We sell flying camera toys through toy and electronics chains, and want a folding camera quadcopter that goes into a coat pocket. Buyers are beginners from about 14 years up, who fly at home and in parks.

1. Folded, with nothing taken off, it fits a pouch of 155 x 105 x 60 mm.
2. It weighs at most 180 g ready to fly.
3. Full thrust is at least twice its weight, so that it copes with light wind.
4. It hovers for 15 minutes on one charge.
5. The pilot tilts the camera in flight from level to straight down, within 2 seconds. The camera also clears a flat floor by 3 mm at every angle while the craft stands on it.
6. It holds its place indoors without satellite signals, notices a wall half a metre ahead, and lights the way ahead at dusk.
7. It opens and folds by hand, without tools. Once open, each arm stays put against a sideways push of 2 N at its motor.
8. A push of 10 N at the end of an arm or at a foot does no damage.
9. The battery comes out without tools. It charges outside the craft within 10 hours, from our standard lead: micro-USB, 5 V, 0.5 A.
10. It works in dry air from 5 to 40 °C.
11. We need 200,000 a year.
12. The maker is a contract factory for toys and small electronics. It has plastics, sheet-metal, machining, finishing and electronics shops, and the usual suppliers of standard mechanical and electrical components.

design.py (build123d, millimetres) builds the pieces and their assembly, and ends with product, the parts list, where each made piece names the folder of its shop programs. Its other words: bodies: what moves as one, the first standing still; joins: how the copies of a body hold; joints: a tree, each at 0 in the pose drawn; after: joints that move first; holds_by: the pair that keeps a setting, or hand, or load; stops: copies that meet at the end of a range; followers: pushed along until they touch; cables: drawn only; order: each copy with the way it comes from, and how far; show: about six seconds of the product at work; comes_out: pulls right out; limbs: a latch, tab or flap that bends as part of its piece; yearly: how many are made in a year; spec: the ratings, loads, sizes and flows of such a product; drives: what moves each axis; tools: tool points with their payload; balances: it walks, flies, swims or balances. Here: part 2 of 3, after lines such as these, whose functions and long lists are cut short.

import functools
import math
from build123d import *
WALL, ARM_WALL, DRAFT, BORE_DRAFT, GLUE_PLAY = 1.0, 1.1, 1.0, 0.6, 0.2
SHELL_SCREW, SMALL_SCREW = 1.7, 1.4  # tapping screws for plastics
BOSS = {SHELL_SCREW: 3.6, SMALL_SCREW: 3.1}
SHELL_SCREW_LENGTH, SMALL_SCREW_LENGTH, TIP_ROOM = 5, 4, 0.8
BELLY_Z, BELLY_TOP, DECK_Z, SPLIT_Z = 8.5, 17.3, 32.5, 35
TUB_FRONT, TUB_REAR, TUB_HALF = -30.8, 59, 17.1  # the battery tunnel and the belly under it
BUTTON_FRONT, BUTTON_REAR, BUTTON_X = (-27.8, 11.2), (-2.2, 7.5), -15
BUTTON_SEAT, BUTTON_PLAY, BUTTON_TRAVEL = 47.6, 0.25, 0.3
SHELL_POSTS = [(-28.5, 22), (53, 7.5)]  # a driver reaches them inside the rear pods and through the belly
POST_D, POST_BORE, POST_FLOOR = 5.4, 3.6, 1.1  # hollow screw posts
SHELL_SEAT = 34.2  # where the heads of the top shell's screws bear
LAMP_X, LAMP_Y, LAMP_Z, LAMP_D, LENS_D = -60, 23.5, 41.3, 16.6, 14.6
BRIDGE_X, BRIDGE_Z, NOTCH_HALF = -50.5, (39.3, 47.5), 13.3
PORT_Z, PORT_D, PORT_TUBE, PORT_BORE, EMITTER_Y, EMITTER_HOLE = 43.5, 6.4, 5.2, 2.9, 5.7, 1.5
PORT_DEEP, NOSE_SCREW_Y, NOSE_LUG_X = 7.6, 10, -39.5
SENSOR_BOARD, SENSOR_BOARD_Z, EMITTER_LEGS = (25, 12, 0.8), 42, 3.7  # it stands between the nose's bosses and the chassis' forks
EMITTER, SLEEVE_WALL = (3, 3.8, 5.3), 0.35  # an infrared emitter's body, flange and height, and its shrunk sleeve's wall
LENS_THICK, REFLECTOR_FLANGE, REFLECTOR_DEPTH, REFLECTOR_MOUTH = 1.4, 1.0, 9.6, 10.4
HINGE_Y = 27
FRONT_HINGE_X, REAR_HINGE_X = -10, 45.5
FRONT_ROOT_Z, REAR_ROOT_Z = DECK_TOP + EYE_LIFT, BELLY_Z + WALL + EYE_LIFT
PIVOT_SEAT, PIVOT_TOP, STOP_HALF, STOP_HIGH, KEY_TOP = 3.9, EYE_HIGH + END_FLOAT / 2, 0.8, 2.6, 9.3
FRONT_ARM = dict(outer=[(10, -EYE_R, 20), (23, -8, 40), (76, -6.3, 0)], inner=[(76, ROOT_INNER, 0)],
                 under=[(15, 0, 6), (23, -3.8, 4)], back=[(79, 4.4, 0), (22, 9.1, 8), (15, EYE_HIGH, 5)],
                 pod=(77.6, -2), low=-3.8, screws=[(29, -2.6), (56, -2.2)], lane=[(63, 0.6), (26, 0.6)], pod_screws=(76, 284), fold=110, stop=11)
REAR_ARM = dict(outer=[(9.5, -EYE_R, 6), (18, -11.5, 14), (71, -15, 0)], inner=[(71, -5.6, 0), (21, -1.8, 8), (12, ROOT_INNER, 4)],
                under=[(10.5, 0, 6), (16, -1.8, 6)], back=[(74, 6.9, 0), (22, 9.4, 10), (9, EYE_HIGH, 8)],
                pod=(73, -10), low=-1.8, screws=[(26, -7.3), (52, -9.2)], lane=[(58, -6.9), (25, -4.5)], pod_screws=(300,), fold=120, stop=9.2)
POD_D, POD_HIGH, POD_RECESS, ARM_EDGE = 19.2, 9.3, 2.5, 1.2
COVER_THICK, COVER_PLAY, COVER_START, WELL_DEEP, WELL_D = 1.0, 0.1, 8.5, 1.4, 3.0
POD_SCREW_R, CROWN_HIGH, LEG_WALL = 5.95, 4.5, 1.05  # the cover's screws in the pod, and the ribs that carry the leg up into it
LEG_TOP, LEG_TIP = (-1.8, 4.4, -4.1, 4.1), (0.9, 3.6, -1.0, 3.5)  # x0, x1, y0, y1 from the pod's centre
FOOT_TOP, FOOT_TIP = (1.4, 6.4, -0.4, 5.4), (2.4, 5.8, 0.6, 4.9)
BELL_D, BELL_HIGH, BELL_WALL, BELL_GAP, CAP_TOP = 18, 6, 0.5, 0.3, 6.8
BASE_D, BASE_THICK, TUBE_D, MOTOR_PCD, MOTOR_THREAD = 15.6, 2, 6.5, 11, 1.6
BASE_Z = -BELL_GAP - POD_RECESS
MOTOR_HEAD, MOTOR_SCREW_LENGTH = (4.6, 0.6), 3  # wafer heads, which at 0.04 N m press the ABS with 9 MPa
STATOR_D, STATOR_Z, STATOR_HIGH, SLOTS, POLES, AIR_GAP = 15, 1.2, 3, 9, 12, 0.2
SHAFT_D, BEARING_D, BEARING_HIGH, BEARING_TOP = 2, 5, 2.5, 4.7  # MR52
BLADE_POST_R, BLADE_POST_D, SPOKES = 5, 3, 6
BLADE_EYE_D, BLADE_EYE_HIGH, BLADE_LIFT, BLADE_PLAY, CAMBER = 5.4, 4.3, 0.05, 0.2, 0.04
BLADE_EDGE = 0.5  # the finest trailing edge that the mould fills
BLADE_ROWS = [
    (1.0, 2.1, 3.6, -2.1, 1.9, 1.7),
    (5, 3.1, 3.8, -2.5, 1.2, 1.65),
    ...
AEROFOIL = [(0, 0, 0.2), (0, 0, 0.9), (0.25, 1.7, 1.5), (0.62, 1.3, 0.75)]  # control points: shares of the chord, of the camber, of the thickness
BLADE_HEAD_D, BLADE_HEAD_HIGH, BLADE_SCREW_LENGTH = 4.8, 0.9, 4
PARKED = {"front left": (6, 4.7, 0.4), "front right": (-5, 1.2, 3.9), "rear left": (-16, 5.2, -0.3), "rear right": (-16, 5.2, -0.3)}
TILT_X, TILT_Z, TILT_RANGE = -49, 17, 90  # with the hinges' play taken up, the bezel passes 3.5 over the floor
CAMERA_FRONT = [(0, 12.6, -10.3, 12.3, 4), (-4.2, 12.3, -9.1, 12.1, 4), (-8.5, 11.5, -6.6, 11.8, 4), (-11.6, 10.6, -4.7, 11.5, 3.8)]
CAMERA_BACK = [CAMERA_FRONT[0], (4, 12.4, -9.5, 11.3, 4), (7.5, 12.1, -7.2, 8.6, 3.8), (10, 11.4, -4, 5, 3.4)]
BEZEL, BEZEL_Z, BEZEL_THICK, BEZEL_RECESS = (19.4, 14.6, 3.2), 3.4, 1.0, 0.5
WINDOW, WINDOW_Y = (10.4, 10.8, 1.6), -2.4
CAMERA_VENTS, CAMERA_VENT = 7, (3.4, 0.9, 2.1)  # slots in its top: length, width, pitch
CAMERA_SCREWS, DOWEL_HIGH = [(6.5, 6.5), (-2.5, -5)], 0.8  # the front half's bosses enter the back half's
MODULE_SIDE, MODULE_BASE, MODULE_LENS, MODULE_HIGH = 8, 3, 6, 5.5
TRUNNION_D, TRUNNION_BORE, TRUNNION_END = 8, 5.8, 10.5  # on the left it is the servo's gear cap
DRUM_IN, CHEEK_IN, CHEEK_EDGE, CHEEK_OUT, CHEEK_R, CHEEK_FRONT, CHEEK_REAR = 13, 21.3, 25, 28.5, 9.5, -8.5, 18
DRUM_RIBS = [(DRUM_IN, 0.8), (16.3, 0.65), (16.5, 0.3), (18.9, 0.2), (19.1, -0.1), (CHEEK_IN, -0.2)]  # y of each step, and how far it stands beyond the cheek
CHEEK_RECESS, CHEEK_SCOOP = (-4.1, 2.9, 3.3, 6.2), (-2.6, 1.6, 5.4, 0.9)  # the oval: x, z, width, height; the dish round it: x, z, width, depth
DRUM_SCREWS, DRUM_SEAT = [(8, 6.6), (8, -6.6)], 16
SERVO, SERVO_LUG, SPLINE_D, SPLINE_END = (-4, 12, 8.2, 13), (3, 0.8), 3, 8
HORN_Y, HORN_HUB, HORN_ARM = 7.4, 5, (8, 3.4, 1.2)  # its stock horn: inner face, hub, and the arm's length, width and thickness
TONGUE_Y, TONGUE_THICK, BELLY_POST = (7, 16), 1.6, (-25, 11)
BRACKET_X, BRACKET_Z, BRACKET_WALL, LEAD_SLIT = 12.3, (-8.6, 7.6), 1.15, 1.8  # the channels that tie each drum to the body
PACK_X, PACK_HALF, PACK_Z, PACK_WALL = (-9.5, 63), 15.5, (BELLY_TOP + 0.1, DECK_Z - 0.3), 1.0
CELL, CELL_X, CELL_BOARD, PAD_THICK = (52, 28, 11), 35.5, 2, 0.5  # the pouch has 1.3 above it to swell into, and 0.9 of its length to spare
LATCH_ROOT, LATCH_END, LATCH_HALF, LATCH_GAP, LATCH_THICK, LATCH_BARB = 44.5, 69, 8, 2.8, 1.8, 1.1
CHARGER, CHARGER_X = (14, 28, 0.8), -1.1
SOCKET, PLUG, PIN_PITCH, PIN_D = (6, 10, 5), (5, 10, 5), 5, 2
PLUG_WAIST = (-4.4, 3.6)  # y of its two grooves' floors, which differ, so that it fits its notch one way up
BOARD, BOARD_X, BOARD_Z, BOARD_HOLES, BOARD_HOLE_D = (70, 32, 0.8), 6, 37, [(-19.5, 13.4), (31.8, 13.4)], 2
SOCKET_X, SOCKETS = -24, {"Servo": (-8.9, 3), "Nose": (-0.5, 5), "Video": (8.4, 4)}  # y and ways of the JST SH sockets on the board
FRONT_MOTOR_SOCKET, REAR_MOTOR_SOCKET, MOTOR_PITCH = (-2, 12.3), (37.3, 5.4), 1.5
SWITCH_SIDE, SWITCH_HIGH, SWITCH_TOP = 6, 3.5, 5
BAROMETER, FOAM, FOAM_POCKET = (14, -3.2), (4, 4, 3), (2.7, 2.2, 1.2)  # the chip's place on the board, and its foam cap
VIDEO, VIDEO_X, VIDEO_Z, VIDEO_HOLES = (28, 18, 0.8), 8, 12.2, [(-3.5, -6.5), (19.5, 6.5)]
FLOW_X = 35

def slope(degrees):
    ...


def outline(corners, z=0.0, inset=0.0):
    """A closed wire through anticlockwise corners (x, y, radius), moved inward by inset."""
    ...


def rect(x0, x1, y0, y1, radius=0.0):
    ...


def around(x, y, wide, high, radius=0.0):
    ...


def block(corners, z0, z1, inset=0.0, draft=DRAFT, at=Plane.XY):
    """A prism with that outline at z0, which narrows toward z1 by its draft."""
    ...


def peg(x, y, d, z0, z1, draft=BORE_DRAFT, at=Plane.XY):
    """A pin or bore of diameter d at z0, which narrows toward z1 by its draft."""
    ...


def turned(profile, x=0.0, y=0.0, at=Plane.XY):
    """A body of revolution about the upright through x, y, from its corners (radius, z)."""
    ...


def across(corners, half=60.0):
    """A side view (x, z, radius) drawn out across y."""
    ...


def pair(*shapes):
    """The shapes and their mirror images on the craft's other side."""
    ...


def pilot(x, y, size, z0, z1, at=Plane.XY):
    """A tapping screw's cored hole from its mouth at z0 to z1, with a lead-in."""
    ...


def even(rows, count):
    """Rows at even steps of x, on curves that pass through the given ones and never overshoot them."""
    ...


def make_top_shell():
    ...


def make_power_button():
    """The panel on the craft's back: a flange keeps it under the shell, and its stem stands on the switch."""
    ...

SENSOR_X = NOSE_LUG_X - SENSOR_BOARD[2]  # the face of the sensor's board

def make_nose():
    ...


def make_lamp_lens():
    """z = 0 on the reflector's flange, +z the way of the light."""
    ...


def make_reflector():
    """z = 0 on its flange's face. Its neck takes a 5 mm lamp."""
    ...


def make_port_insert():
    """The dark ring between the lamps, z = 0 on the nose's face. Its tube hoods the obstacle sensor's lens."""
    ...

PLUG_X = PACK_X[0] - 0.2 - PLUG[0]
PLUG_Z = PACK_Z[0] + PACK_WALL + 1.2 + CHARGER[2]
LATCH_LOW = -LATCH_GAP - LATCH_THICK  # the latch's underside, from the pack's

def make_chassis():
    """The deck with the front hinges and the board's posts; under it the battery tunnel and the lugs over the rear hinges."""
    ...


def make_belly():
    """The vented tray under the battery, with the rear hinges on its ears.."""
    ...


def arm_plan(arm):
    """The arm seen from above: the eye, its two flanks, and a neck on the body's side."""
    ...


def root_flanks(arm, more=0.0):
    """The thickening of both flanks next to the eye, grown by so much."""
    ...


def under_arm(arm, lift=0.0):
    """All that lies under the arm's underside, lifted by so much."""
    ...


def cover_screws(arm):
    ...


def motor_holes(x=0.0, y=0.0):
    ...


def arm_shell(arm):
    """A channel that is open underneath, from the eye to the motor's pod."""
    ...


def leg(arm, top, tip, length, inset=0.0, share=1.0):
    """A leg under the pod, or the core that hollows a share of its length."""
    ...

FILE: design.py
def crown(arm, top):
    """What carries a leg's load up to the motor's floor, round the heads of the motor's screws. The long leg goes on as a box between two ribs,
    whose ends bear on that floor."""
    floor, (x0, x1, y0, y1) = POD_HIGH - POD_RECESS - ARM_WALL, top
    if arm is REAR_ARM:
        return [block(rect(x0 + 0.5, x1 - 0.5, y1 - 1.1, y1), 0.5, floor, draft=BORE_DRAFT)]
    with BuildPart() as rib:
        add(block(rect(-7.2, 7.2, y1 - 1.15, y1), 0.5, floor, draft=BORE_DRAFT))
        add(across([(-5.1, CROWN_HIGH, 0), (5.1, CROWN_HIGH, 0), (5.3, floor + 1, 0), (-5.3, floor + 1, 0)]), mode=Mode.SUBTRACT)
    return [*pair(rib.part.solid()), block(rect(x0, x1, y0 + 0.5, y1 - 0.5), 0.5, CROWN_HIGH, draft=BORE_DRAFT)]


def arm_cover(arm, top, tip, length, cored):
    """The strip that closes an arm, with the leg under the pod."""
    (x, y), low = arm["pod"], arm["low"]
    with BuildPart() as cover:
        add([block(arm_plan(arm), -6, 6, ARM_WALL + COVER_PLAY + 0.03, 0), peg(x, y, POD_D - 2 * (ARM_WALL + COVER_PLAY), -6, 6, 0)])
        add(under_arm(arm, COVER_THICK), mode=Mode.INTERSECT)
        add([under_arm(arm), across(rect(-20, COVER_START, -10, 10)), root_flanks(arm, COVER_PLAY + 0.03)], mode=Mode.SUBTRACT)
        add(leg(arm, top, tip, length))
        fillet(cover.faces().sort_by(Axis.Z)[0].edges(), 0.6)
        add([Pos(x, y, low) * s for s in crown(arm, top)])
        add([peg(u, v, WELL_D + 1.8, low + 0.5, low + WELL_DEEP + COVER_THICK) for u, v in cover_screws(arm)])
        add(leg(arm, top, tip, length, LEG_WALL, cored), mode=Mode.SUBTRACT)
        add([s for u, v in cover_screws(arm) for s in (peg(u, v, WELL_D, low, low + WELL_DEEP), peg(u, v, SMALL_SCREW + 0.2, low + 1, low + 4, 0))],
            mode=Mode.SUBTRACT)
    return cover.part


def other_hand(shape):
    with BuildPart() as twin:
        add(shape.mirror(Plane.XZ))
    return twin.part


@functools.cache
def make_front_arm_left():
    return arm_shell(FRONT_ARM)


def make_front_arm_right():
    return other_hand(make_front_arm_left())


@functools.cache
def make_rear_arm_right():
    return arm_shell(REAR_ARM)


def make_rear_arm_left():
    return other_hand(make_rear_arm_right())


@functools.cache
def make_front_cover_left():
    return arm_cover(FRONT_ARM, LEG_TOP, LEG_TIP, FRONT_ROOT_Z + FRONT_ARM["low"], 0.7)


def make_front_cover_right():
    return other_hand(make_front_cover_left())


@functools.cache
def make_rear_cover_right():
    return arm_cover(REAR_ARM, FOOT_TOP, FOOT_TIP, REAR_ROOT_Z + REAR_ARM["low"], 0.7)


def make_rear_cover_left():
    return other_hand(make_rear_cover_right())


def blade_line(row, way=0):
    """Control points from the leading to the trailing edge: of the upper face (1), the lower one (-1) or the camber line."""
    x, y0, z0, y1, z1, thick = row
    camber = CAMBER * math.hypot(y1 - y0, z1 - z0)
    points = [Vector(x, y0 + (y1 - y0) * s, z0 + (z1 - z0) * s + camber * c + way * t * thick / 2) for s, c, t in AEROFOIL[not way:]]
    return [*points, Vector(x, y1, z1 + way * BLADE_EDGE / 2)]


@functools.cache
def make_blade_anticlockwise():
    """A twisted aerofoil along +x, round at its nose and fine at its trailing edge, with the eye that swings on the bell's post."""
    sections = []
    for row in even(BLADE_ROWS, 16):
        upper, lower = blade_line(row, 1), blade_line(row, -1)
        sections.append(Wire([Edge.make_bezier(*upper), Edge.make_line(upper[-1], lower[-1]),
                              Edge.make_bezier(*lower[::-1]), Edge.make_line(lower[0], upper[0])]))
    with BuildPart() as blade:
        add(Solid.make_loft(sections))
        r, bore = BLADE_EYE_D / 2, (BLADE_POST_D + BLADE_PLAY) / 2
        add(turned([(0, 0), (r, 0), (r, BLADE_EYE_HIGH - 0.2), (r - 0.2, BLADE_EYE_HIGH), (0, BLADE_EYE_HIGH)]))
        add(turned([(0, 0), (bore + 0.2, 0), (bore, 0.3), (bore, BLADE_EYE_HIGH), (0, BLADE_EYE_HIGH)]), mode=Mode.SUBTRACT)
    return blade.part


def make_blade_clockwise():
    return other_hand(make_blade_anticlockwise())


# ======================================================================== camera and its mount, about the tilt axis
def camera_body(rows, depth=0.0):
    """Half of the camera's housing, from the split to its face, or what lies that deep in it."""
    way, sections = math.copysign(1, rows[-1][0]), []
    for k, (x, half, z0, z1, r) in enumerate(rows):
        a, b = rows[max(k - 1, 0)], rows[min(k + 1, len(rows) - 1)]
        deep = [depth * math.hypot(1, (b[i] - a[i]) / (b[0] - a[0])) for i in (1, 2, 3)]
        sections.append(Plane.YZ * outline(rect(deep[0] - half, half - deep[0], z0 + deep[1], z1 - deep[2], r - depth), x))
    body = Solid.make_loft(sections)
    face = depth + (BEZEL_RECESS if way < 0 else 0)
    return body.cut(across(rect(rows[-1][0] - way * face, way * 30, -20, 20))) if depth else body


def trunnion_seats():
    """The camera turns on the servo's gear cap on the left, and on the hollow trunnion on the right.."""
    return pair(peg(0, 0, TRUNNION_D + 0.25, TRUNNION_END, DRUM_IN, 0, Plane.XZ))


def camera_vents(more=0.0):
    """The row of slots in the camera's top, which run out at the split."""
    long, wide, pitch = CAMERA_VENT
    return [block(around((n - (CAMERA_VENTS - 1) / 2) * pitch, CAMERA_FRONT[0][3], wide, 4), 0, -long, -more, at=Plane.YZ) for n in range(CAMERA_VENTS)]


def horn_arm(more=0.0):
    """The arm of the servo's horn, which points backward."""
    long, wide, thick = HORN_ARM
    return block([(0, -wide / 2, 0), (long + more, 0.5 - wide / 2, 0), (long + more, wide / 2 - 0.5, 0), (0, wide / 2, 0)],
                 HORN_Y, HORN_Y + thick, draft=0, at=Plane.XZ)


FACE_X = CAMERA_FRONT[-1][0] + BEZEL_RECESS
MODULE_X = FACE_X + WALL + 2  # the shoulder of the front camera module


def make_camera_front():
    with BuildPart() as room:
        add(camera_body(CAMERA_FRONT, WALL))
        add([peg(y, z, BOSS[SMALL_SCREW] + 0.25, FACE_X, 0, at=Plane.YZ) for y, z in CAMERA_SCREWS], mode=Mode.SUBTRACT)
        add(block(around(WINDOW_Y, BEZEL_Z, MODULE_SIDE + 2.4, MODULE_SIDE + 2.4, 1), FACE_X, MODULE_X + 2, at=Plane.YZ), mode=Mode.SUBTRACT)
    with BuildPart() as half:
        add(camera_body(CAMERA_FRONT))
        add([room.part, *trunnion_seats(), *camera_vents()], mode=Mode.SUBTRACT)
        add([peg(y, z, BOSS[SMALL_SCREW] - 0.1, 0, DOWEL_HIGH, 5, Plane.YZ) for y, z in CAMERA_SCREWS])
        add(block(around(WINDOW_Y, BEZEL_Z, MODULE_SIDE + 0.3, MODULE_SIDE + 0.3), MODULE_X + 2, MODULE_X, at=Plane.YZ), mode=Mode.SUBTRACT)
        add(peg(WINDOW_Y, BEZEL_Z, MODULE_LENS + 0.2, FACE_X - 1, MODULE_X, 0, Plane.YZ), mode=Mode.SUBTRACT)
        add(block(around(0, BEZEL_Z, *BEZEL), FACE_X - 1, FACE_X, -GLUE_PLAY / 2, 0, Plane.YZ), mode=Mode.SUBTRACT)
        add([pilot(y, z, SMALL_SCREW, DOWEL_HIGH, DOWEL_HIGH - 4, Plane.YZ) for y, z in CAMERA_SCREWS], mode=Mode.SUBTRACT)
    return half.part


def make_camera_back():
    seat, half_wide = DOWEL_HIGH + POST_FLOOR, HORN_ARM[1] / 2 + WALL
    with BuildPart() as room:
        add(camera_body(CAMERA_BACK, WALL))
        add([peg(y, z, WELL_D + 2.2, 11, 0, at=Plane.YZ) for y, z in CAMERA_SCREWS], mode=Mode.SUBTRACT)
        # The pocket for the arm of the servo's horn, whose inner wall backs the horn while the spline is pressed in
        add([block(rect(-HORN_Y - HORN_ARM[2] - WALL - 0.1, WALL + 0.1 - HORN_Y, -half_wide, half_wide), 10, HORN_HUB / 2 + 0.2, draft=BORE_DRAFT, at=Plane.YZ),
             block(rect(-HORN_Y - 0.02, WALL + 0.02 - HORN_Y, 0.2 - half_wide, half_wide - 0.2), HORN_HUB / 2 + 0.2, 0, draft=BORE_DRAFT, at=Plane.YZ)],
            mode=Mode.SUBTRACT)
    with BuildPart() as half:
        add(camera_body(CAMERA_BACK))
        add([room.part, *trunnion_seats(), horn_arm(0.5)], mode=Mode.SUBTRACT)
        add([s for y, z in CAMERA_SCREWS for s in (peg(y, z, WELL_D + 0.15, 11, seat, at=Plane.YZ), peg(y, z, SMALL_SCREW + 0.2, -1, seat, 0, Plane.YZ),
                                                   peg(y, z, BOSS[SMALL_SCREW], 0, DOWEL_HIGH, 5, Plane.YZ))], mode=Mode.SUBTRACT)
    return half.part


def make_bezel():
    """The pale frame of the camera's window; x across, y up."""
    with BuildPart() as bezel:
        with BuildSketch():
            RectangleRounded(*BEZEL)
        extrude(amount=BEZEL_THICK)
        chamfer(bezel.faces().sort_by(Axis.Z)[-1].edges(), 0.3)
        with BuildSketch():
            with Locations((-WINDOW_Y, 0)):
                RectangleRounded(WINDOW[0] + 0.2, WINDOW[1] + 0.2, WINDOW[2] + 0.1)
        extrude(amount=BEZEL_THICK, mode=Mode.SUBTRACT)
    return bezel.part


def make_camera_window():
    with BuildPart() as pane:
        with BuildSketch():
            RectangleRounded(*WINDOW)
        extrude(amount=BEZEL_THICK)
    return pane.part


CHEEK = [(CHEEK_FRONT, -CHEEK_R - 1, CHEEK_R - 0.5), (CHEEK_REAR, -CHEEK_R - 1, 2), (CHEEK_REAR, CHEEK_R, 3), (CHEEK_FRONT, CHEEK_R, CHEEK_R - 0.5)]


def cheek_body(depth=0.0):
    """The left cheek: a rim, a broad bevel along its top, and a flat outer face."""
    edge = [(-8.3, -10.4, 8.5), (17.7, -10.4, 2), (17.7, 7.6, 3), (-8.3, 7.6, 8)]
    face = [(-7.4, -10.2, 7), (15.4, -10.2, 2), (15.4, 2.7, 3), (-7.4, 2.7, 3.5)]
    levels = [(CHEEK, CHEEK_IN, depth), (edge, CHEEK_EDGE - 0.4 * depth, 1.03 * depth), (face, CHEEK_OUT - depth, 1.06 * depth)]
    return Plane.XZ * Solid.make_loft([outline(*level) for level in levels], ruled=True)


def cheek_scoop(depth=0.0):
    """The dish behind the oval, or what backs it."""
    x, z, wide, deep = CHEEK_SCOOP
    return turned([(0, CHEEK_OUT - deep - depth), (wide / 2 - 2 + depth / 2, CHEEK_OUT - deep - depth), (wide / 2 + 2 * depth, CHEEK_OUT), (0, CHEEK_OUT)],
                  x, z, Plane.XZ)


@functools.cache
def make_cheek_left():
    with BuildPart() as room:
        add(cheek_body(ARM_WALL))
        add([peg(x, z, BOSS[SMALL_SCREW] + 0.2, CHEEK_OUT, CHEEK_IN - 1, at=Plane.XZ) for x, z in DRUM_SCREWS], mode=Mode.SUBTRACT)
        # A rib keeps the servo in
        add(block(rect(2, SERVO[1] - 1, -1.5, -0.4), CHEEK_OUT, DRUM_IN + SERVO[3] + 0.05, at=Plane.XZ), mode=Mode.SUBTRACT)
        add(cheek_scoop(ARM_WALL), mode=Mode.SUBTRACT)
    with BuildPart() as cheek:
        add(cheek_body())
        add(room.part, mode=Mode.SUBTRACT)
        add([peg(x, z, BOSS[SMALL_SCREW], CHEEK_IN + 0.5, DRUM_SEAT + POST_FLOOR, at=Plane.XZ) for x, z in DRUM_SCREWS])
        add([pilot(x, z, SMALL_SCREW, DRUM_SEAT + POST_FLOOR, DRUM_SEAT + SMALL_SCREW_LENGTH + TIP_ROOM, Plane.XZ) for x, z in DRUM_SCREWS], mode=Mode.SUBTRACT)
        add([block(around(*CHEEK_RECESS, CHEEK_RECESS[2] / 2 - 0.1), CHEEK_OUT + 1, CHEEK_IN + 1, at=Plane.XZ), cheek_scoop()], mode=Mode.SUBTRACT)
    return cheek.part


def make_cheek_right():
    return other_hand(make_cheek_left())


TONGUE_TOP, CHIN_CORE = BELLY_TOP - TILT_Z, (-6.3, -8.6)


def lead_notch(to=TONGUE_Y[1] + 0.5):
    """Where the leads leave a drum for the body.."""
    return block(rect(CHEEK_REAR - 4, CHEEK_REAR + 1, TONGUE_TOP + 0.1, TONGUE_TOP + LEAD_SLIT), DRUM_IN - 0.1, to, draft=-BORE_DRAFT, at=Plane.XZ)


def bracket(slit):
    """Two channels on the left drum's floor, a slit apart, bear on the body's front wall. The lower one runs to the craft's middle."""
    (low, high), web, wall = BRACKET_Z, BRACKET_X + BRACKET_WALL, TUB_FRONT - TILT_X - 0.05
    under, hook, end = TONGUE_TOP - TONGUE_THICK, wall + WALL + 0.35, BELLY_POST[0] - TILT_X + 3.5
    lower = [(BRACKET_X, low), (wall, low), (wall, low + BRACKET_WALL), (web, low + BRACKET_WALL), (web, under), (hook, under), (hook, under - 2),
             (hook + BRACKET_WALL, under - 2), (hook + BRACKET_WALL, TONGUE_TOP), (BRACKET_X, TONGUE_TOP)]
    start = TONGUE_TOP + slit if slit else under
    upper = [(BRACKET_X, start), (web, start), (web, high - BRACKET_WALL), (wall, high - BRACKET_WALL), (wall, high), (BRACKET_X, high)]
    return [block(corners, DRUM_IN + 0.3, to, -0.015, 0.52, Plane.XZ)
            for corners, to in (([(*p, 0) for p in lower], 0.05), ([(*p, 0) for p in upper], TONGUE_Y[0]),
                                (rect(hook + 0.5, end, under, TONGUE_TOP), TONGUE_Y[0]), (rect(CHEEK_REAR - 0.8, end, under, TONGUE_TOP), TONGUE_Y[1] - 0.4))]


def drum(slit=0.0):
    """The ribbed cup inside the left cheek, on its bracket."""
    floor, post_x = DRUM_IN + WALL, BELLY_POST[0] - TILT_X
    with BuildPart() as cup:
        add(Plane.XZ * Solid.make_loft([outline([(x - 0.75 * proud * (x > 0), z, r) for x, z, r in CHEEK], y, -proud) for y, proud in DRUM_RIBS], ruled=True))
        add(block(CHEEK, CHEEK_IN, floor, WALL + 0.15, DRAFT, Plane.XZ), mode=Mode.SUBTRACT)
        add(bracket(slit))
        add(block([(post_x - 1.05, TONGUE_Y[0] - 1, 0), (post_x + 1.05, TONGUE_Y[0] - 1, 0),
                   (post_x + 0.95, BELLY_POST[1] + 0.95, 0.9), (post_x - 0.95, BELLY_POST[1] + 0.95, 0.9)],
                  -5, 5, draft=0).mirror(Plane.XZ), mode=Mode.SUBTRACT)
        add([peg(x, z, WELL_D + 1.85, DRUM_IN + 0.5, DRUM_SEAT + POST_FLOOR, at=Plane.XZ) for x, z in DRUM_SCREWS])
        add([s for x, z in DRUM_SCREWS for s in (peg(x, z, WELL_D, DRUM_IN, DRUM_SEAT, at=Plane.XZ),
                                                 peg(x, z, SMALL_SCREW + 0.2, DRUM_IN, DRUM_SEAT + 2, 0, Plane.XZ))], mode=Mode.SUBTRACT)
    return cup.part


def make_drum_left():
    """The tilt servo stands in a window of its floor, and the servo's lead is laid in a slot from the rim. Its chin guards the camera."""
    with BuildPart() as chin:
        add(block([(-13.3, 0, 0.5), (-13.3, -4.6, 6), (-6, -10.6, 5), (0, -10.6, 0), (0, 0, 0)], DRUM_IN, 15.9, at=Plane.XZ))
        add(block([(-9.8, -4.5, 0.5), (-7.4, -11, 1.5), (-1, -11, 0), (-1, -4.5, 0)], DRUM_IN, 20.6, at=Plane.XZ))
        add(block(CHEEK, DRUM_IN - 1, CHEEK_IN, 0.6, 0, Plane.XZ), mode=Mode.SUBTRACT)
    with BuildPart() as cup:
        add([drum(), chin.part])
        add([block(rect(*SERVO[:2], -SERVO[2] / 2, SERVO[2] / 2, 0.5), DRUM_IN - 0.1, DRUM_IN + WALL, -0.06, 0, Plane.XZ), lead_notch(CHEEK_IN),
             peg(*CHIN_CORE, 1.8, DRUM_IN, 18.3, at=Plane.XZ)], mode=Mode.SUBTRACT)
    return cup.part


def make_drum_right():
    """Its hollow trunnion carries the camera. The camera's lead is laid in from the side, through a slit from the trunnion to the rear wall."""
    r, end = TRUNNION_D / 2, TRUNNION_END - 0.5
    with BuildPart() as cup:
        add(drum(LEAD_SLIT))
        add(turned([(0, DRUM_IN), (r, DRUM_IN), (r, end + 0.3), (r - 0.3, end), (0, end)], at=Plane.XZ))
        add([peg(0, 0, TRUNNION_BORE, end, DRUM_IN + WALL, at=Plane.XZ), lead_notch(),
             block(rect(0, CHEEK_REAR - 2, TONGUE_TOP + 0.1, TONGUE_TOP + LEAD_SLIT - 0.1), end, DRUM_IN + WALL, draft=BORE_DRAFT, at=Plane.XZ)],
            mode=Mode.SUBTRACT)
    return other_hand(cup.part)


# ======================================================================== battery and boards
PACK = rect(*PACK_X, -PACK_HALF, PACK_HALF, 1.5)
PACK_HIGH = PACK_Z[1] - PACK_Z[0]
CHARGER_Z = PLUG_Z - CHARGER[2] - PACK_Z[0]
BEARER_Y, USB, CHARGE_LAMP = 7, (0.9, 8.4, 3.2), (-5.8, 2, 1.2)  # x, width and height of the openings at the micro-USB socket and its lamp


def make_battery_case():
    """z = 0 under the pack."""
    board_top, roof, behind = CHARGER_Z + CHARGER[2], PACK_HIGH - PACK_WALL, CHARGER_X + CHARGER[0] / 2
    with BuildPart() as case:
        add(block(PACK, PACK_WALL, PACK_HIGH, draft=BORE_DRAFT))
        fillet(case.faces().sort_by(Axis.Z)[-1].edges(), 1.0)
        add(block(PACK, PACK_WALL, roof, PACK_WALL, BORE_DRAFT), mode=Mode.SUBTRACT)
        add(block(rect(PACK_X[0] - 1, PACK_X[0] + 2, -SOCKET[1] / 2 - 0.2, SOCKET[1] / 2 + 0.2), PACK_WALL, board_top + SOCKET[2] + 0.1), mode=Mode.SUBTRACT)
        add([block(around(x, -PACK_HALF, wide, 4), PACK_WALL, board_top + high) for x, wide, high in (USB, CHARGE_LAMP)], mode=Mode.SUBTRACT)
        # Two ribs press the charging board on the lid's bearers. A cross wall backs it and shuts it off from the cell, whose leads pass in the middle
        add(pair(block(rect(PACK_X[0] + 0.6, CHARGER_X - 2.4, BEARER_Y - 0.6, BEARER_Y + 0.6), roof, board_top, draft=BORE_DRAFT),
                 block(rect(behind - 0.05, behind + 1.15, 4, PACK_HALF - 0.5), roof, PACK_WALL, draft=BORE_DRAFT)))
    return case.part


def make_battery_lid():
    """The pack's closed floor. Under it hangs the latch, whose barb catches behind the belly's rear wall. Floor and latch both stand out
    behind the tail and are ridged: finger and thumb pinch them together and draw the pack."""
    catch, open_by = TUB_REAR - WALL - 0.4, (LATCH_END - LATCH_ROOT) * slope(BORE_DRAFT)
    grip = [(LATCH_ROOT - 2, -LATCH_HALF, 0), (LATCH_END, -LATCH_HALF, 2), (LATCH_END, LATCH_HALF, 2), (LATCH_ROOT - 2, LATCH_HALF, 0)]
    with BuildPart() as latch:
        add(across([(LATCH_ROOT - 2, 0, 0), (LATCH_ROOT - 1.9, LATCH_LOW, 1.5), (catch - 3.6, LATCH_LOW, 0), (catch - 0.7, LATCH_LOW - LATCH_BARB, 0),
                    (catch, LATCH_LOW - LATCH_BARB, 0), (catch, LATCH_LOW, 0), (LATCH_END, LATCH_LOW, 0), (LATCH_END, -LATCH_GAP - open_by, 0),
                    (LATCH_ROOT, -LATCH_GAP, 0.6), (LATCH_ROOT, -open_by, 0.4), (LATCH_END, 0, 0)]))
        add(block(grip, 0, LATCH_LOW - 2, draft=BORE_DRAFT), mode=Mode.INTERSECT)
    with BuildPart() as lid:
        add([block(PACK, 0, PACK_WALL, draft=0), block(grip, 0, PACK_WALL, draft=0), latch.part])
        add([block(around(LATCH_END - 1 - 2 * n, 0, 1, 2 * LATCH_HALF - 4, 0.4), z, z + way * 0.5)
             for z, way, ridges in ((LATCH_LOW, -1, 4), (PACK_WALL, 1, 3)) for n in range(ridges)])
        # Bearers of the charging board, and lips that locate the case
        add(pair(block(around(CHARGER_X, BEARER_Y, CHARGER[0] - 1, 1.1), PACK_WALL, CHARGER_Z)))
        add(pair(*(block(around(x, PACK_HALF - PACK_WALL - 0.6, 8, 1), PACK_WALL, PACK_WALL + 0.8) for x in (14, 54))))
    return lid.part


def make_cell():
    """A lithium-polymer pouch with its protection circuit taped on its front end, z = 0 on its underside."""
    with BuildPart() as cell:
        Box(*CELL, align=(Align.CENTER, Align.CENTER, Align.MIN))
        fillet(cell.edges().filter_by(Axis.X), 2)
        with Locations((-CELL[0] / 2, 0, CELL[2] - 1)):
            Box(CELL_BOARD, CELL[1] - 4, 5, align=(Align.MAX, Align.CENTER, Align.MAX))
    return cell.part


def make_cell_pad():
    with BuildPart() as pad:
        Box(28, 20, PAD_THICK, align=(Align.CENTER, Align.CENTER, Align.MIN))
    return pad.part


def make_charging_board():
    with BuildPart() as board:
        with BuildSketch():
            RectangleRounded(*CHARGER[:2], 1)
        extrude(amount=CHARGER[2])
    return board.part


def make_battery_socket():
    """Two 2 mm sleeves at 5 mm; x = 0 at its mouth, z = 0 on the board."""
    with BuildPart() as socket:
        Box(*SOCKET, align=(Align.MIN, Align.CENTER, Align.MIN))
        add(pair(turned([(0, 0), (PIN_D / 2 + 0.4, 0), (PIN_D / 2 + 0.02, 0.5), (PIN_D / 2 + 0.02, 5), (0, 5)], PIN_PITCH / 2, SOCKET[2] / 2, Plane.YZ)),
            mode=Mode.SUBTRACT)
    return socket.part


def make_battery_plug():
    """Its waist sits in the bulkhead's notch; x = 0 at its back, z = 0 underneath."""
    with BuildPart() as plug:
        Box(*PLUG, align=(Align.MIN, Align.CENTER, Align.MIN))
        add([block(rect(1.7, 3.3, y, 2 * y), 0, PLUG[2], draft=0) for y in PLUG_WAIST], mode=Mode.SUBTRACT)
        add(pair(turned([(0, PLUG[0]), (PIN_D / 2, PLUG[0]), (PIN_D / 2, PLUG[0] + 4), (PIN_D / 2 - 0.4, PLUG[0] + 4.6), (0, PLUG[0] + 4.6)],
                        PIN_PITCH / 2, PLUG[2] / 2, Plane.YZ)))
    return plug.part


def make_main_board():
    with BuildPart() as board:
        with BuildSketch():
            RectangleRounded(*BOARD[:2], 2)
            with Locations([(x - BOARD_X, side * y) for x, y in BOARD_HOLES for side in (1, -1)]):
                Circle(BOARD_HOLE_D / 2, mode=Mode.SUBTRACT)
        extrude(amount=BOARD[2])
    return board.part


def make_barometer_foam():
    """An open-cell cap that keeps the rotors' draught and daylight off the barometer's port; z = 0 on the board."""
    with BuildPart() as foam:
        Box(*FOAM, align=(Align.CENTER, Align.CENTER, Align.MIN))
        Box(*FOAM_POCKET, align=(Align.CENTER, Align.CENTER, Align.MIN), mode=Mode.SUBTRACT)
    return foam.part


def make_sensor_board():
    """z = 0 on the chassis' forks; its parts look forward."""
    with BuildPart() as board:
        with BuildSketch():
            RectangleRounded(*SENSOR_BOARD[:2], 1)
            with Locations([(side * NOSE_SCREW_Y, PORT_Z - SENSOR_BOARD_Z) for side in (1, -1)]):
                Circle(BOARD_HOLE_D / 2, mode=Mode.SUBTRACT)
        extrude(amount=SENSOR_BOARD[2])
    return board.part


def make_switch_body():
    """A 6 x 6 x 5 tactile switch."""
    with BuildPart() as body:
        Box(SWITCH_SIDE, SWITCH_SIDE, SWITCH_HIGH, align=(Align.CENTER, Align.CENTER, Align.MIN))
        add(peg(0, 0, 3.6, SWITCH_HIGH, 2 - BUTTON_TRAVEL, 0), mode=Mode.SUBTRACT)
    return body.part


def make_switch_plunger():
    with BuildPart() as plunger:
        add(peg(0, 0, 3.5, 2, SWITCH_TOP, 0))
    return plunger.part


SH_DEEP, SH_HIGH, SH_PLUG_TOP = 2.9, 4.25, 6.3  # JST SH, 1 mm pitch, side entry; z runs from its back to its mouth


def sh_socket(ways):
    with BuildPart() as socket:
        Box(SH_DEEP, ways + 2, SH_HIGH, align=(Align.CENTER, Align.CENTER, Align.MIN))
        add(block(around(0.2, 0, 1.9, ways + 1), 1.2, SH_HIGH, draft=0), mode=Mode.SUBTRACT)
    return socket.part


def sh_plug(ways):
    with BuildPart() as plug:
        add([block(around(0.2, 0, 1.9, ways + 1.04), 1.2, SH_HIGH, draft=0), block(around(0, 0, SH_DEEP - 0.1, ways + 2), SH_HIGH, SH_PLUG_TOP, draft=0)])
    return plug.part


# Molex Pico-Lock, 1.5 mm pitch, 3 ways, side entry; +x toward its mouth, z = 0 on the board
LOCK_BACK, LOCK_MOUTH, LOCK_PLUG_END, LOCK_WIDE, LOCK_HIGH = -2.8, 3.3, 4.8, 8.3, 2


def lock_nose(more=0.0):
    """The part of a motor's plug that enters the socket. Its bevelled corners key it."""
    half = 3 + more
    return block([(-half, 0.25, 0), (half, 0.25, 0), (half, 1.1, 0), (half - 0.6, 1.7, 0), (0.6 - half, 1.7, 0), (-half, 1.1, 0)],
                 LOCK_MOUTH - 4, LOCK_MOUTH, draft=0, at=Plane.YZ)


def make_motor_socket():
    with BuildPart() as socket:
        add([block(rect(LOCK_BACK, LOCK_MOUTH, -LOCK_WIDE / 2, LOCK_WIDE / 2), 0, LOCK_HIGH, draft=0)])
        add(lock_nose(), mode=Mode.SUBTRACT)
    return socket.part


def make_motor_plug():
    with BuildPart() as plug:
        add([lock_nose(0.02), block(rect(LOCK_MOUTH, LOCK_PLUG_END, -3.3, 3.3), 0.1, LOCK_HIGH, draft=0)])
    return plug.part

def make_video_module():
    """The Wi-Fi board with its shielding can, its wire antenna, and sockets for both cameras and the main board."""
    with BuildPart() as module:
        with BuildSketch():
            RectangleRounded(*VIDEO[:2], 1.5)
            with Locations([(x - VIDEO_X, y) for x, y in VIDEO_HOLES]):
                Circle(SMALL_SCREW / 2 + 0.1, mode=Mode.SUBTRACT)
        extrude(amount=VIDEO[2])
        add([block(around(*place), VIDEO[2], VIDEO[2] + high, draft=0)
             for *place, high in ((0, 0, 14, 13, 2), (-11.5, 5, 3.5, 6, 2), (-11.5, -2.5, 3.5, 5, 2), (11.5, -1, 3.5, 8, 2))])
        add(peg(-8.8, VIDEO[2] + 0.3, 0.8, 10, 41, 0, Plane.YZ))
    return module.part


def make_camera_module():
    """A sensor under its lens; z = 0 at the shoulder, the lens looks along +z."""
    with BuildPart() as module:
        Box(MODULE_SIDE, MODULE_SIDE, MODULE_BASE, align=(Align.CENTER, Align.CENTER, Align.MAX))
        Cylinder(MODULE_LENS / 2, MODULE_HIGH - MODULE_BASE, align=(Align.CENTER, Align.CENTER, Align.MIN))
        add(peg(0, 0, 3.6, MODULE_HIGH - MODULE_BASE, MODULE_HIGH - MODULE_BASE - 0.8, 55), mode=Mode.SUBTRACT)
    return module.part


def make_servo_case():
    """About the tilt axis: its lugs lie on the drum's floor, and its gear cap stands in the camera's side."""
    (x0, x1, thick, high), floor = SERVO, DRUM_IN + WALL
    with BuildPart() as case:
        add([block(rect(x0, x1, -thick / 2, thick / 2, 0.6), DRUM_IN, DRUM_IN + high, draft=0, at=Plane.XZ),
             block(rect(x0 - SERVO_LUG[0], x1 + SERVO_LUG[0], -thick / 2, thick / 2, 3), floor, floor + SERVO_LUG[1], draft=0, at=Plane.XZ),
             turned([(0, TRUNNION_END), (TRUNNION_D / 2 - 0.3, TRUNNION_END), (TRUNNION_D / 2, TRUNNION_END + 0.3), (TRUNNION_D / 2, DRUM_IN), (0, DRUM_IN)],
                    at=Plane.XZ)])
        add(peg(0, 0, SPLINE_D + 0.06, TRUNNION_END, DRUM_IN + 3, 0, Plane.XZ), mode=Mode.SUBTRACT)
    return case.part


def make_servo_output():
    """The spline is drawn plain"""
    r, inside = SPLINE_D / 2, DRUM_IN + 2.95
    with BuildPart() as shaft:
        add(turned([(0, SPLINE_END), (r - 0.3, SPLINE_END), (r, SPLINE_END + 0.3), (r, inside), (0, inside)], at=Plane.XZ))
    return shaft.part


def make_servo_horn():
    r, face = SPLINE_D / 2 - 0.015, TRUNNION_END - 0.1
    with BuildPart() as horn:
        add([peg(0, 0, HORN_HUB, HORN_Y, face, 0, Plane.XZ), horn_arm()])
        add(turned([(0, SPLINE_END), (r, SPLINE_END), (r, face - 0.3), (r + 0.3, face), (0, face)], at=Plane.XZ), mode=Mode.SUBTRACT)
    return horn.part


def leaded_lamp(d, flange, high, legs):
    with BuildPart() as lamp:
        Cylinder(flange / 2, 1, align=(Align.CENTER, Align.CENTER, Align.MIN))
        Cylinder(d / 2, high - d / 2, align=(Align.CENTER, Align.CENTER, Align.MIN))
        with Locations((0, 0, high - d / 2)):
            Sphere(d / 2, arc_size1=0, align=None)
        with Locations((-1.25, 0), (1.25, 0)):
            Box(0.5, 0.5, legs, align=(Align.CENTER, Align.CENTER, Align.MAX))
    return lamp.part


def make_headlight():
    return leaded_lamp(5, 5.8, 8.6, 4)


def make_infrared_emitter():
    return leaded_lamp(*EMITTER, EMITTER_LEGS)


def make_emitter_sleeve():
    """It keeps the emitter's light off the receiver: it covers legs, flange and dome, from the board to the hole in the nose's wall.
    z = 0 under the emitter's flange."""
    body, flange, mouth = EMITTER[0] / 2 - 0.02, EMITTER[1] / 2, EMITTER_HOLE / 2
    tip, end = EMITTER[2], SENSOR_X - EMITTER_LEGS - BRIDGE_X - WALL
    # Behind the flange it shrinks onto the legs, but is drawn straight
    bore = [(flange, -EMITTER_LEGS), (flange, 1), (body, 1.6), (body, tip - 0.8), (mouth, tip - 0.1), (mouth, end)]
    with BuildPart() as sleeve:
        with BuildSketch(Plane.XZ):
            Polygon(*((r + SLEEVE_WALL, z) for r, z in bore), *bore[::-1], align=None)
        revolve(axis=Axis.Z)
    return sleeve.part


def make_obstacle_sensor():
    """A 38 kHz receiver in a daylight filter, Everlight IRM-H638T; z = 0 on the board."""
    with BuildPart() as receiver:
        Box(5, 4, 2.4, align=(Align.CENTER, Align.CENTER, Align.MIN))
        add(peg(0, 0, 2.8, 2.4, 2.6, 0))
        with Locations((0, 0, 2.6)):
            Sphere(1.4, arc_size1=0, align=None)
        with GridLocations(2.54, 0, 2, 1):
            Box(0.5, 6.8, 0.4, align=(Align.CENTER, Align.CENTER, Align.MIN))
    return receiver.part


# ======================================================================== the parts of a bought motor, and screws
def ring(inner, outer, z0, z1):
    return turned([(inner, z0), (outer, z0), (outer, z1), (inner, z1)])


def make_motor_base():
    with BuildPart() as base:
        add([peg(0, 0, BASE_D, BASE_Z, BASE_Z + BASE_THICK, 0), peg(0, 0, TUBE_D, BASE_Z, BEARING_TOP, 0)])
        add([peg(0, 0, BEARING_D, z, z + BEARING_HIGH, 0) for z in (BASE_Z, BEARING_TOP - BEARING_HIGH)] + [peg(0, 0, BEARING_D - 1, BASE_Z, BEARING_TOP, 0)],
            mode=Mode.SUBTRACT)
        add([peg(x, y, MOTOR_THREAD, BASE_Z, BASE_Z + BASE_THICK, 0) for x, y in motor_holes()], mode=Mode.SUBTRACT)
        add([Rot(0, 0, a) * block(around(5.6, 0, 3, 4.2, 1), BASE_Z, BASE_Z + BASE_THICK, draft=0) for a in (60, 180, 300)], mode=Mode.SUBTRACT)
    return base.part


def make_motor_stator():
    """The stack of laminations."""
    r = STATOR_D / 2
    with BuildPart() as stack:
        with BuildSketch(Plane.XY.offset(STATOR_Z)):
            Circle(r)
            Circle(r - 0.8, mode=Mode.SUBTRACT)
            with PolarLocations(r, SLOTS, 180 / SLOTS):
                Rectangle(3, 1.2, mode=Mode.SUBTRACT)
            Circle(TUBE_D / 2 + 1)
            with PolarLocations(r - 2.2, SLOTS):
                Rectangle(3.4, 1.2)
            Circle(TUBE_D / 2, mode=Mode.SUBTRACT)
        extrude(amount=STATOR_HIGH)
    return stack.part


def make_motor_winding():
    """A coil round each tooth, linked underneath."""
    middle = STATOR_Z + STATOR_HIGH / 2
    tooth = block(around(0, middle, 1.2, STATOR_HIGH), 4, 7, draft=0, at=Plane.YZ)
    coil = block(around(0, middle, 2.9, STATOR_HIGH + 2.2, 1.2), 4.35, 6.5, draft=0, at=Plane.YZ).cut(tooth)
    with BuildPart() as winding:
        add(ring(4.8, 6.2, -0.1, 0.5))
        with PolarLocations(0, SLOTS):
            add(coil)
    return winding.part


def make_motor_bearing():
    with BuildPart() as bearing:
        add(ring(SHAFT_D / 2 + 0.02, BEARING_D / 2, 0, BEARING_HIGH))
        add([ring(1.4, 2.1, z, z + 0.2) for z in (0, BEARING_HIGH - 0.2)], mode=Mode.SUBTRACT)
    return bearing.part


def make_motor_bell():
    with BuildPart() as bell:
        add(ring(BELL_D / 2 - BELL_WALL, BELL_D / 2, 0, BELL_HIGH))
        chamfer(bell.edges().filter_by(GeomType.CIRCLE).group_by(SortBy.RADIUS)[-1], 0.2)
    return bell.part


def make_motor_magnets():
    r = STATOR_D / 2 + AIR_GAP
    with BuildPart() as magnets:
        add(ring(r, BELL_D / 2 - BELL_WALL, STATOR_Z - 0.3, STATOR_Z + STATOR_HIGH + 0.3))
        with PolarLocations(r, POLES):
            Box(1.1, 0.6, 20, mode=Mode.SUBTRACT)
    return magnets.part


def make_motor_cap():
    """The spoked top of the bell, with a tapped post for each blade."""
    r, low, top = BELL_D / 2 - BELL_WALL, CAP_TOP - 1.2, CAP_TOP + BLADE_EYE_HIGH + 2 * BLADE_LIFT
    with BuildPart() as cap:
        with BuildSketch(Plane.XY.offset(low)):
            Circle(r)
            Circle(r - 1.1, mode=Mode.SUBTRACT)
            with PolarLocations(r / 2, SPOKES, 90):
                Rectangle(r - 1, 1.3)
            Circle(2.6)
            with Locations((0, BLADE_POST_R), (0, -BLADE_POST_R)):
                Circle(BLADE_EYE_D / 2)
        extrude(amount=CAP_TOP - low)
        add([peg(0, 0, 3.8, BEARING_TOP + 0.05, CAP_TOP + 0.8, 0), *pair(peg(0, BLADE_POST_R, BLADE_POST_D, CAP_TOP, top, 0))])
        add([peg(0, 0, SHAFT_D, 0, top, 0), *pair(peg(0, BLADE_POST_R, MOTOR_THREAD, top, low + 0.5, 0))], mode=Mode.SUBTRACT)
    return cap.part


CLIP_Z = BASE_Z - 0.45


def make_motor_shaft():
    r = SHAFT_D / 2
    with BuildPart() as shaft:
        add(turned([(0, CLIP_Z - 0.7), (r, CLIP_Z - 0.7), (r, CLIP_Z - 0.02), (0.75, CLIP_Z - 0.02), (0.75, CLIP_Z + 0.42),
                    (r, CLIP_Z + 0.42), (r, CAP_TOP + 0.8), (r - 0.2, CAP_TOP + 1), (0, CAP_TOP + 1)]))
    return shaft.part


def make_motor_clip():
    """DIN 6799, for a groove of 1.5."""
    with BuildPart() as clip:
        add(ring(0.75, 2, 0, 0.4))
        Box(3, 1.25, 2, align=(Align.MIN, Align.CENTER, Align.CENTER), mode=Mode.SUBTRACT)
    return clip.part


def screw(d, length, head_d, head_high, point):
    """A cross-head screw; z = 0 under its head."""
    crown = 0.45 * head_high
    with BuildPart() as part:
        add(turned([(0, -length), (point[0] / 2, -length), (d / 2, point[1] - length), (d / 2, 0), (head_d / 2, 0),
                    (head_d / 2, head_high - crown), (head_d / 2 - 0.8 * crown, head_high), (0, head_high)]))
        wing = across([(-0.3, head_high - 0.75, 0), (0.3, head_high - 0.75, 0), (0.27 * head_d, head_high, 0), (-0.27 * head_d, head_high, 0)], 0.07 * head_d)
        add([wing, Rot(0, 0, 90) * wing], mode=Mode.SUBTRACT)
    return part.part


def make_shell_screw():
    return screw(SHELL_SCREW, SHELL_SCREW_LENGTH, 3.2, 1.41, (0.3, 1.36))


def make_long_screw():
    return screw(SHELL_SCREW, SHELL_SCREW_LENGTH + 1.5, 3.2, 1.41, (0.3, 1.36))


def make_small_screw():
    return screw(SMALL_SCREW, SMALL_SCREW_LENGTH, 2.7, 1.16, (0.3, 1.12))


def make_motor_screw():
    return screw(MOTOR_THREAD, MOTOR_SCREW_LENGTH, *MOTOR_HEAD, (1.2, 0.2))


def make_blade_screw():
    return screw(MOTOR_THREAD, BLADE_SCREW_LENGTH, BLADE_HEAD_D, BLADE_HEAD_HIGH, (1.2, 0.2))


# ======================================================================== where things stand
class Station:
    """One arm with its motor and blades. hand is 1 where the body lies on the +y side of the hinge's frame."""

    def __init__(self, number, name, arm, x, z, side):
        rear, (end, flank) = arm is REAR_ARM, name.capitalize().split()
        self.number, self.shell, self.cover = number, f"{end} arm {flank}-1", f"{end} cover {flank}-1"
        self.name, self.arm, self.side, self.rear, self.hand = name, arm, side, rear, side if rear else -side
        self.hinge = Pos(x, side * HINGE_Y, z) * Rot(0, 0, 180 * rear)
        self.motor = self.on(*arm["pod"], arm["low"] + POD_HIGH + BELL_GAP)
        turn, outer, inner = (self.hand * angle for angle in PARKED[name])
        self.rotor, self.swings = self.motor * Rot(0, 0, turn), [-outer - turn, inner - turn]
        self.posts = [self.rotor * Pos(0, way * self.hand * BLADE_POST_R, CAP_TOP + BLADE_LIFT) for way in (-1, 1)]
        self.blade_copies = [f"Blade {'clockwise' if self.hand > 0 else 'anticlockwise'}-{2 * rear + n}" for n in (1, 2)]
        u, v = REAR_MOTOR_SOCKET if rear else FRONT_MOTOR_SOCKET
        self.facing = 0 if rear else 90 * side
        self.socket = Pos(u, side * v, BOARD_Z + BOARD[2]) * Rot(0, 0, self.facing)
        self.blades = [place * Rot(0, 0, 180 + swing) for place, swing in zip(self.posts, self.swings)]

    def on(self, x, y, z):
        return self.hinge * Pos(x, self.hand * y, z)

    def copies(self, *pieces, each=1):
        return [f"{piece}-{self.number * each + n + 1}" for piece in pieces for n in range(each)]


STATIONS = [Station(0, "front left", FRONT_ARM, FRONT_HINGE_X, FRONT_ROOT_Z, -1), Station(1, "front right", FRONT_ARM, FRONT_HINGE_X, FRONT_ROOT_Z, 1),
            Station(2, "rear left", REAR_ARM, REAR_HINGE_X, REAR_ROOT_Z, -1), Station(3, "rear right", REAR_ARM, REAR_HINGE_X, REAR_ROOT_Z, 1)]
FRONT_LEFT, FRONT_RIGHT, REAR_LEFT, REAR_RIGHT = STATIONS
SIDES = (-1, 1)  # left, right
TILT, PACK_AT, BOARD_TOP = Pos(TILT_X, 0, TILT_Z), Pos(0, 0, PACK_Z[0]), BOARD_Z + BOARD[2]
UPSIDE_DOWN, FORWARD, BACKWARD = Rot(180, 0, 0), Location(Plane(origin=(0, 0, 0), x_dir=(0, -1, 0), z_dir=(-1, 0, 0))), Rot(0, 90, 0)
SOCKET_AT = {name: Pos(SOCKET_X, y, BOARD_TOP + SH_DEEP / 2) * Rot(0, -90, 0) for name, (y, _) in SOCKETS.items()}
REFLECTOR_X = LAMP_X + LENS_THICK
HEADLIGHT_X = REFLECTOR_X + REFLECTOR_DEPTH + 1
EMITTERS = [Pos(SENSOR_X - EMITTER_LEGS, s * EMITTER_Y, PORT_Z) * FORWARD * Rot(0, 0, 90) for s in SIDES]

if __name__ == "__main__":
    shell_screw, long_screw, small_screw = make_shell_screw(), make_long_screw(), make_small_screw()
    motor_screw, blade_screw = make_motor_screw(), make_blade_screw()
    base, stator, winding, bearing = make_motor_base(), make_motor_stator(), make_motor_winding(), make_motor_bearing()
    bell, magnets, cap, shaft, clip = make_motor_bell(), make_motor_magnets(), make_motor_cap(), make_motor_shaft(), make_motor_clip()
    clockwise, anticlockwise = make_blade_clockwise(), make_blade_anticlockwise()
    lens, reflector, headlight, module = make_lamp_lens(), make_reflector(), make_headlight(), make_camera_module()
    emitter, sleeve, motor_socket, motor_plug = make_infrared_emitter(), make_emitter_sleeve(), make_motor_socket(), make_motor_plug()
    assembly = Compound(children=[
        Location() * make_chassis(),  # Chassis-1
        Location() * make_top_shell(),  # Top shell-1
        Location() * make_belly(),  # Belly-1
        Location() * make_nose(),  # Nose-1
        Location() * make_power_button(),  # Power button-1
        *[Pos(REFLECTOR_X, s * LAMP_Y, LAMP_Z) * FORWARD * lens for s in SIDES],  # Lamp lens
        *[Pos(REFLECTOR_X, s * LAMP_Y, LAMP_Z) * FORWARD * reflector for s in SIDES],  # Reflector
        *[Pos(HEADLIGHT_X, s * LAMP_Y, LAMP_Z) * FORWARD * headlight for s in SIDES],  # Headlight
        Pos(BRIDGE_X, 0, PORT_Z) * FORWARD * make_port_insert(),  # Port insert-1
        Pos(SENSOR_X, 0, PORT_Z) * FORWARD * make_obstacle_sensor(),  # Obstacle sensor-1
        Pos(NOSE_LUG_X, 0, SENSOR_BOARD_Z) * FORWARD * make_sensor_board(),  # Sensor board-1
        *[place * emitter for place in EMITTERS],  # Infrared emitter
        *[place * sleeve for place in EMITTERS],  # Emitter sleeve
        FRONT_LEFT.hinge * make_front_arm_left(),  # Front arm left-1
        FRONT_RIGHT.hinge * make_front_arm_right(),  # Front arm right-1
        REAR_LEFT.hinge * make_rear_arm_left(),  # Rear arm left-1
        REAR_RIGHT.hinge * make_rear_arm_right(),  # Rear arm right-1
        FRONT_LEFT.hinge * make_front_cover_left(),  # Front cover left-1
        FRONT_RIGHT.hinge * make_front_cover_right(),  # Front cover right-1
        REAR_LEFT.hinge * make_rear_cover_left(),  # Rear cover left-1
        REAR_RIGHT.hinge * make_rear_cover_right(),  # Rear cover right-1
        *[s.on(x, y, s.arm["low"] + WELL_DEEP) * UPSIDE_DOWN * small_screw for s in STATIONS for x, y in cover_screws(s.arm)],  # Cover screw
        *[s.motor * base for s in STATIONS],  # Motor base
        *[s.motor * stator for s in STATIONS],  # Motor stator
        *[s.motor * winding for s in STATIONS],  # Motor winding
        *[s.motor * Pos(0, 0, z) * bearing for s in STATIONS for z in (BASE_Z, BEARING_TOP - BEARING_HIGH)],  # Motor bearing
        *[s.rotor * bell for s in STATIONS],  # Motor bell
        *[s.rotor * magnets for s in STATIONS],  # Motor magnets
        *[s.rotor * cap for s in STATIONS],  # Motor cap
        *[s.rotor * shaft for s in STATIONS],  # Motor shaft
        *[s.motor * Pos(0, 0, CLIP_Z) * clip for s in STATIONS],  # Motor clip
        *[s.motor * Pos(x, y, BASE_Z - ARM_WALL) * UPSIDE_DOWN * motor_screw for s in STATIONS for x, y in motor_holes()],  # Motor screw
        *[place * clockwise for s in (FRONT_LEFT, REAR_RIGHT) for place in s.blades],  # Blade clockwise
        *[place * anticlockwise for s in (FRONT_RIGHT, REAR_LEFT) for place in s.blades],  # Blade anticlockwise
        *[place * Pos(0, 0, BLADE_EYE_HIGH + BLADE_LIFT) * blade_screw for s in STATIONS for place in s.posts],  # Blade screw
        TILT * make_cheek_left(),  # Cheek left-1
        TILT * make_cheek_right(),  # Cheek right-1
        TILT * make_drum_left(),  # Drum left-1
        TILT * make_drum_right(),  # Drum right-1
        *[TILT * Pos(x, s * DRUM_SEAT, z) * Rot(90 * s, 0, 0) * small_screw for s in SIDES for x, z in DRUM_SCREWS],  # Cheek screw
        TILT * make_servo_case(),  # Servo case-1
        TILT * make_servo_output(),  # Servo output-1
        TILT * make_servo_horn(),  # Servo horn-1
        TILT * make_camera_front(),  # Camera front-1
        TILT * make_camera_back(),  # Camera back-1
        *[TILT * Pos(DOWEL_HIGH + POST_FLOOR, y, z) * BACKWARD * small_screw for y, z in CAMERA_SCREWS],  # Camera screw
        TILT * Pos(FACE_X, 0, BEZEL_Z) * FORWARD * make_bezel(),  # Bezel-1
        TILT * Pos(FACE_X, WINDOW_Y, BEZEL_Z) * FORWARD * make_camera_window(),  # Camera window-1
        TILT * Pos(MODULE_X, WINDOW_Y, BEZEL_Z) * FORWARD * module,  # Camera module-1
        Pos(FLOW_X, 0, BELLY_Z + WALL + 1.8) * UPSIDE_DOWN * module,  # Camera module-2
        Pos(VIDEO_X, 0, VIDEO_Z) * make_video_module(),  # Video module-1
        *[Pos(x, y, VIDEO_Z + VIDEO[2]) * small_screw for x, y in VIDEO_HOLES],  # Module screw
        Pos(BOARD_X, 0, BOARD_Z) * make_main_board(),  # Main board-1
        *[Pos(x, s * y, BOARD_TOP) * shell_screw for x, y in BOARD_HOLES for s in SIDES],  # Board screw
        Pos(*BAROMETER, BOARD_TOP) * make_barometer_foam(),  # Barometer foam-1
        Pos(BUTTON_X, 0, BOARD_TOP) * make_switch_body(),  # Switch body-1
        Pos(BUTTON_X, 0, BOARD_TOP) * make_switch_plunger(),  # Switch plunger-1
        SOCKET_AT["Nose"] * sh_socket(SOCKETS["Nose"][1]),  # Nose socket-1
        SOCKET_AT["Nose"] * sh_plug(SOCKETS["Nose"][1]),  # Nose plug-1
        SOCKET_AT["Servo"] * sh_socket(SOCKETS["Servo"][1]),  # Servo socket-1
        SOCKET_AT["Servo"] * sh_plug(SOCKETS["Servo"][1]),  # Servo plug-1
        SOCKET_AT["Video"] * sh_socket(SOCKETS["Video"][1]),  # Video socket-1
        SOCKET_AT["Video"] * sh_plug(SOCKETS["Video"][1]),  # Video plug-1
        *[s.socket * motor_socket for s in STATIONS],  # Motor socket
        *[s.socket * motor_plug for s in STATIONS],  # Motor plug
        Pos(PLUG_X, 0, PLUG_Z) * make_battery_plug(),  # Battery plug-1
        PACK_AT * make_battery_case(),  # Battery case-1
        PACK_AT * make_battery_lid(),  # Battery lid-1
        PACK_AT * Pos(CELL_X - 10, 0, PACK_WALL) * make_cell_pad(),  # Cell pad-1
        PACK_AT * Pos(CELL_X, 0, PACK_WALL + PAD_THICK) * make_cell(),  # Cell-1
        PACK_AT * Pos(CHARGER_X, 0, CHARGER_Z) * make_charging_board(),  # Charging board-1
        Pos(PACK_X[0], 0, PLUG_Z) * make_battery_socket(),  # Battery socket-1
        *[s.on(0, 0, PIVOT_SEAT) * UPSIDE_DOWN * shell_screw for s in STATIONS],  # Pivot screw
        *[Pos(x, s * y, SHELL_SEAT) * UPSIDE_DOWN * shell_screw for x, y in SHELL_POSTS for s in SIDES],  # Shell screw
        *[Pos(NOSE_LUG_X + 1.3, s * NOSE_SCREW_Y, PORT_Z) * BACKWARD * long_screw for s in SIDES],  # Nose screw
        *[Pos(BELLY_POST[0], s * BELLY_POST[1], BELLY_TOP - TONGUE_THICK - POST_FLOOR) * UPSIDE_DOWN * long_screw for s in SIDES],  # Belly screw
    ])

GREY, BLACK, BLADE_GREY = "#9b9ea4 plastic", "#161618 plastic", "#4a4a4c plastic"
MOTOR = "brushless outrunner motor 1503, 3600 rpm/V, 3.7 V 4 A"
SERVO_UNIT, SWITCH = "hobby servo 2 g, 16 x 8.2 x 18 with lugs and a 3 mm spline, 3.7 V, 0.02 N m", "tactile switch 6 x 6 x 5, 12 V 50 mA"
MADE = {
    **{name: ("ABS", GREY) for name in ("Chassis", "Top shell", "Belly", "Nose", "Power button", "Cheek left", "Cheek right")},
    **{f"{end} {part} {side}": ("ABS", GREY) for end in ("Front", "Rear") for part in ("arm", "cover") for side in ("left", "right")},
    **{name: ("ABS", BLACK) for name in ("Port insert", "Drum left", "Drum right", "Camera front", "Camera back")},
    **{name: ("ABS", "white plastic") for name in ("Reflector", "Bezel")},
    **{name: ("PC-ABS V0", GREY) for name in ("Battery case", "Battery lid")},
    **{name: ("PA6", BLADE_GREY) for name in ("Blade clockwise", "Blade anticlockwise")},
    **{name: ("FR4", "green") for name in ("Main board", "Sensor board", "Charging board")},
    "Lamp lens": ("PC", "clear"), "Camera window": ("PC", "clear"),
}


def bought(name, finish, grams, material=None, **more):
    return {"bought": name, "finish": finish, "grams": grams, **({"material": material} if material else {}), **more}


def thread(male, x, y, z0, z1):
    return {"male": male, "d": MOTOR_THREAD, "pitch": 0.35, "from": [x, y, z0], "to": [x, y, z1]}  # M1.6


POST_TOP = CAP_TOP + BLADE_EYE_HIGH + 2 * BLADE_LIFT
PIECES = {
    **{name: {"folder": name.lower().replace(" ", "_"), "material": material, "finish": finish} for name, (material, finish) in MADE.items()},
    "Motor base": bought(MOTOR, "black anodised aluminium", 0.8, threads=[thread(False, x, y, BASE_Z, BASE_Z + BASE_THICK) for x, y in motor_holes()]),
    "Motor stator": bought(MOTOR, "dark green paint", 1.9), "Motor winding": bought(MOTOR, "copper", 1.1), "Motor bearing": bought(MOTOR, "steel", 0.2),
    "Motor bell": bought(MOTOR, "chrome", 1.3), "Motor magnets": bought(MOTOR, "nickel", 0.9),
    "Motor shaft": bought(MOTOR, "steel", 0.3), "Motor clip": bought(MOTOR, "blackened steel", 0.03),
    "Motor cap": bought(MOTOR, "black anodised aluminium", 0.5, threads=[thread(False, 0, s * BLADE_POST_R, POST_TOP, CAP_TOP - 0.7) for s in SIDES]),
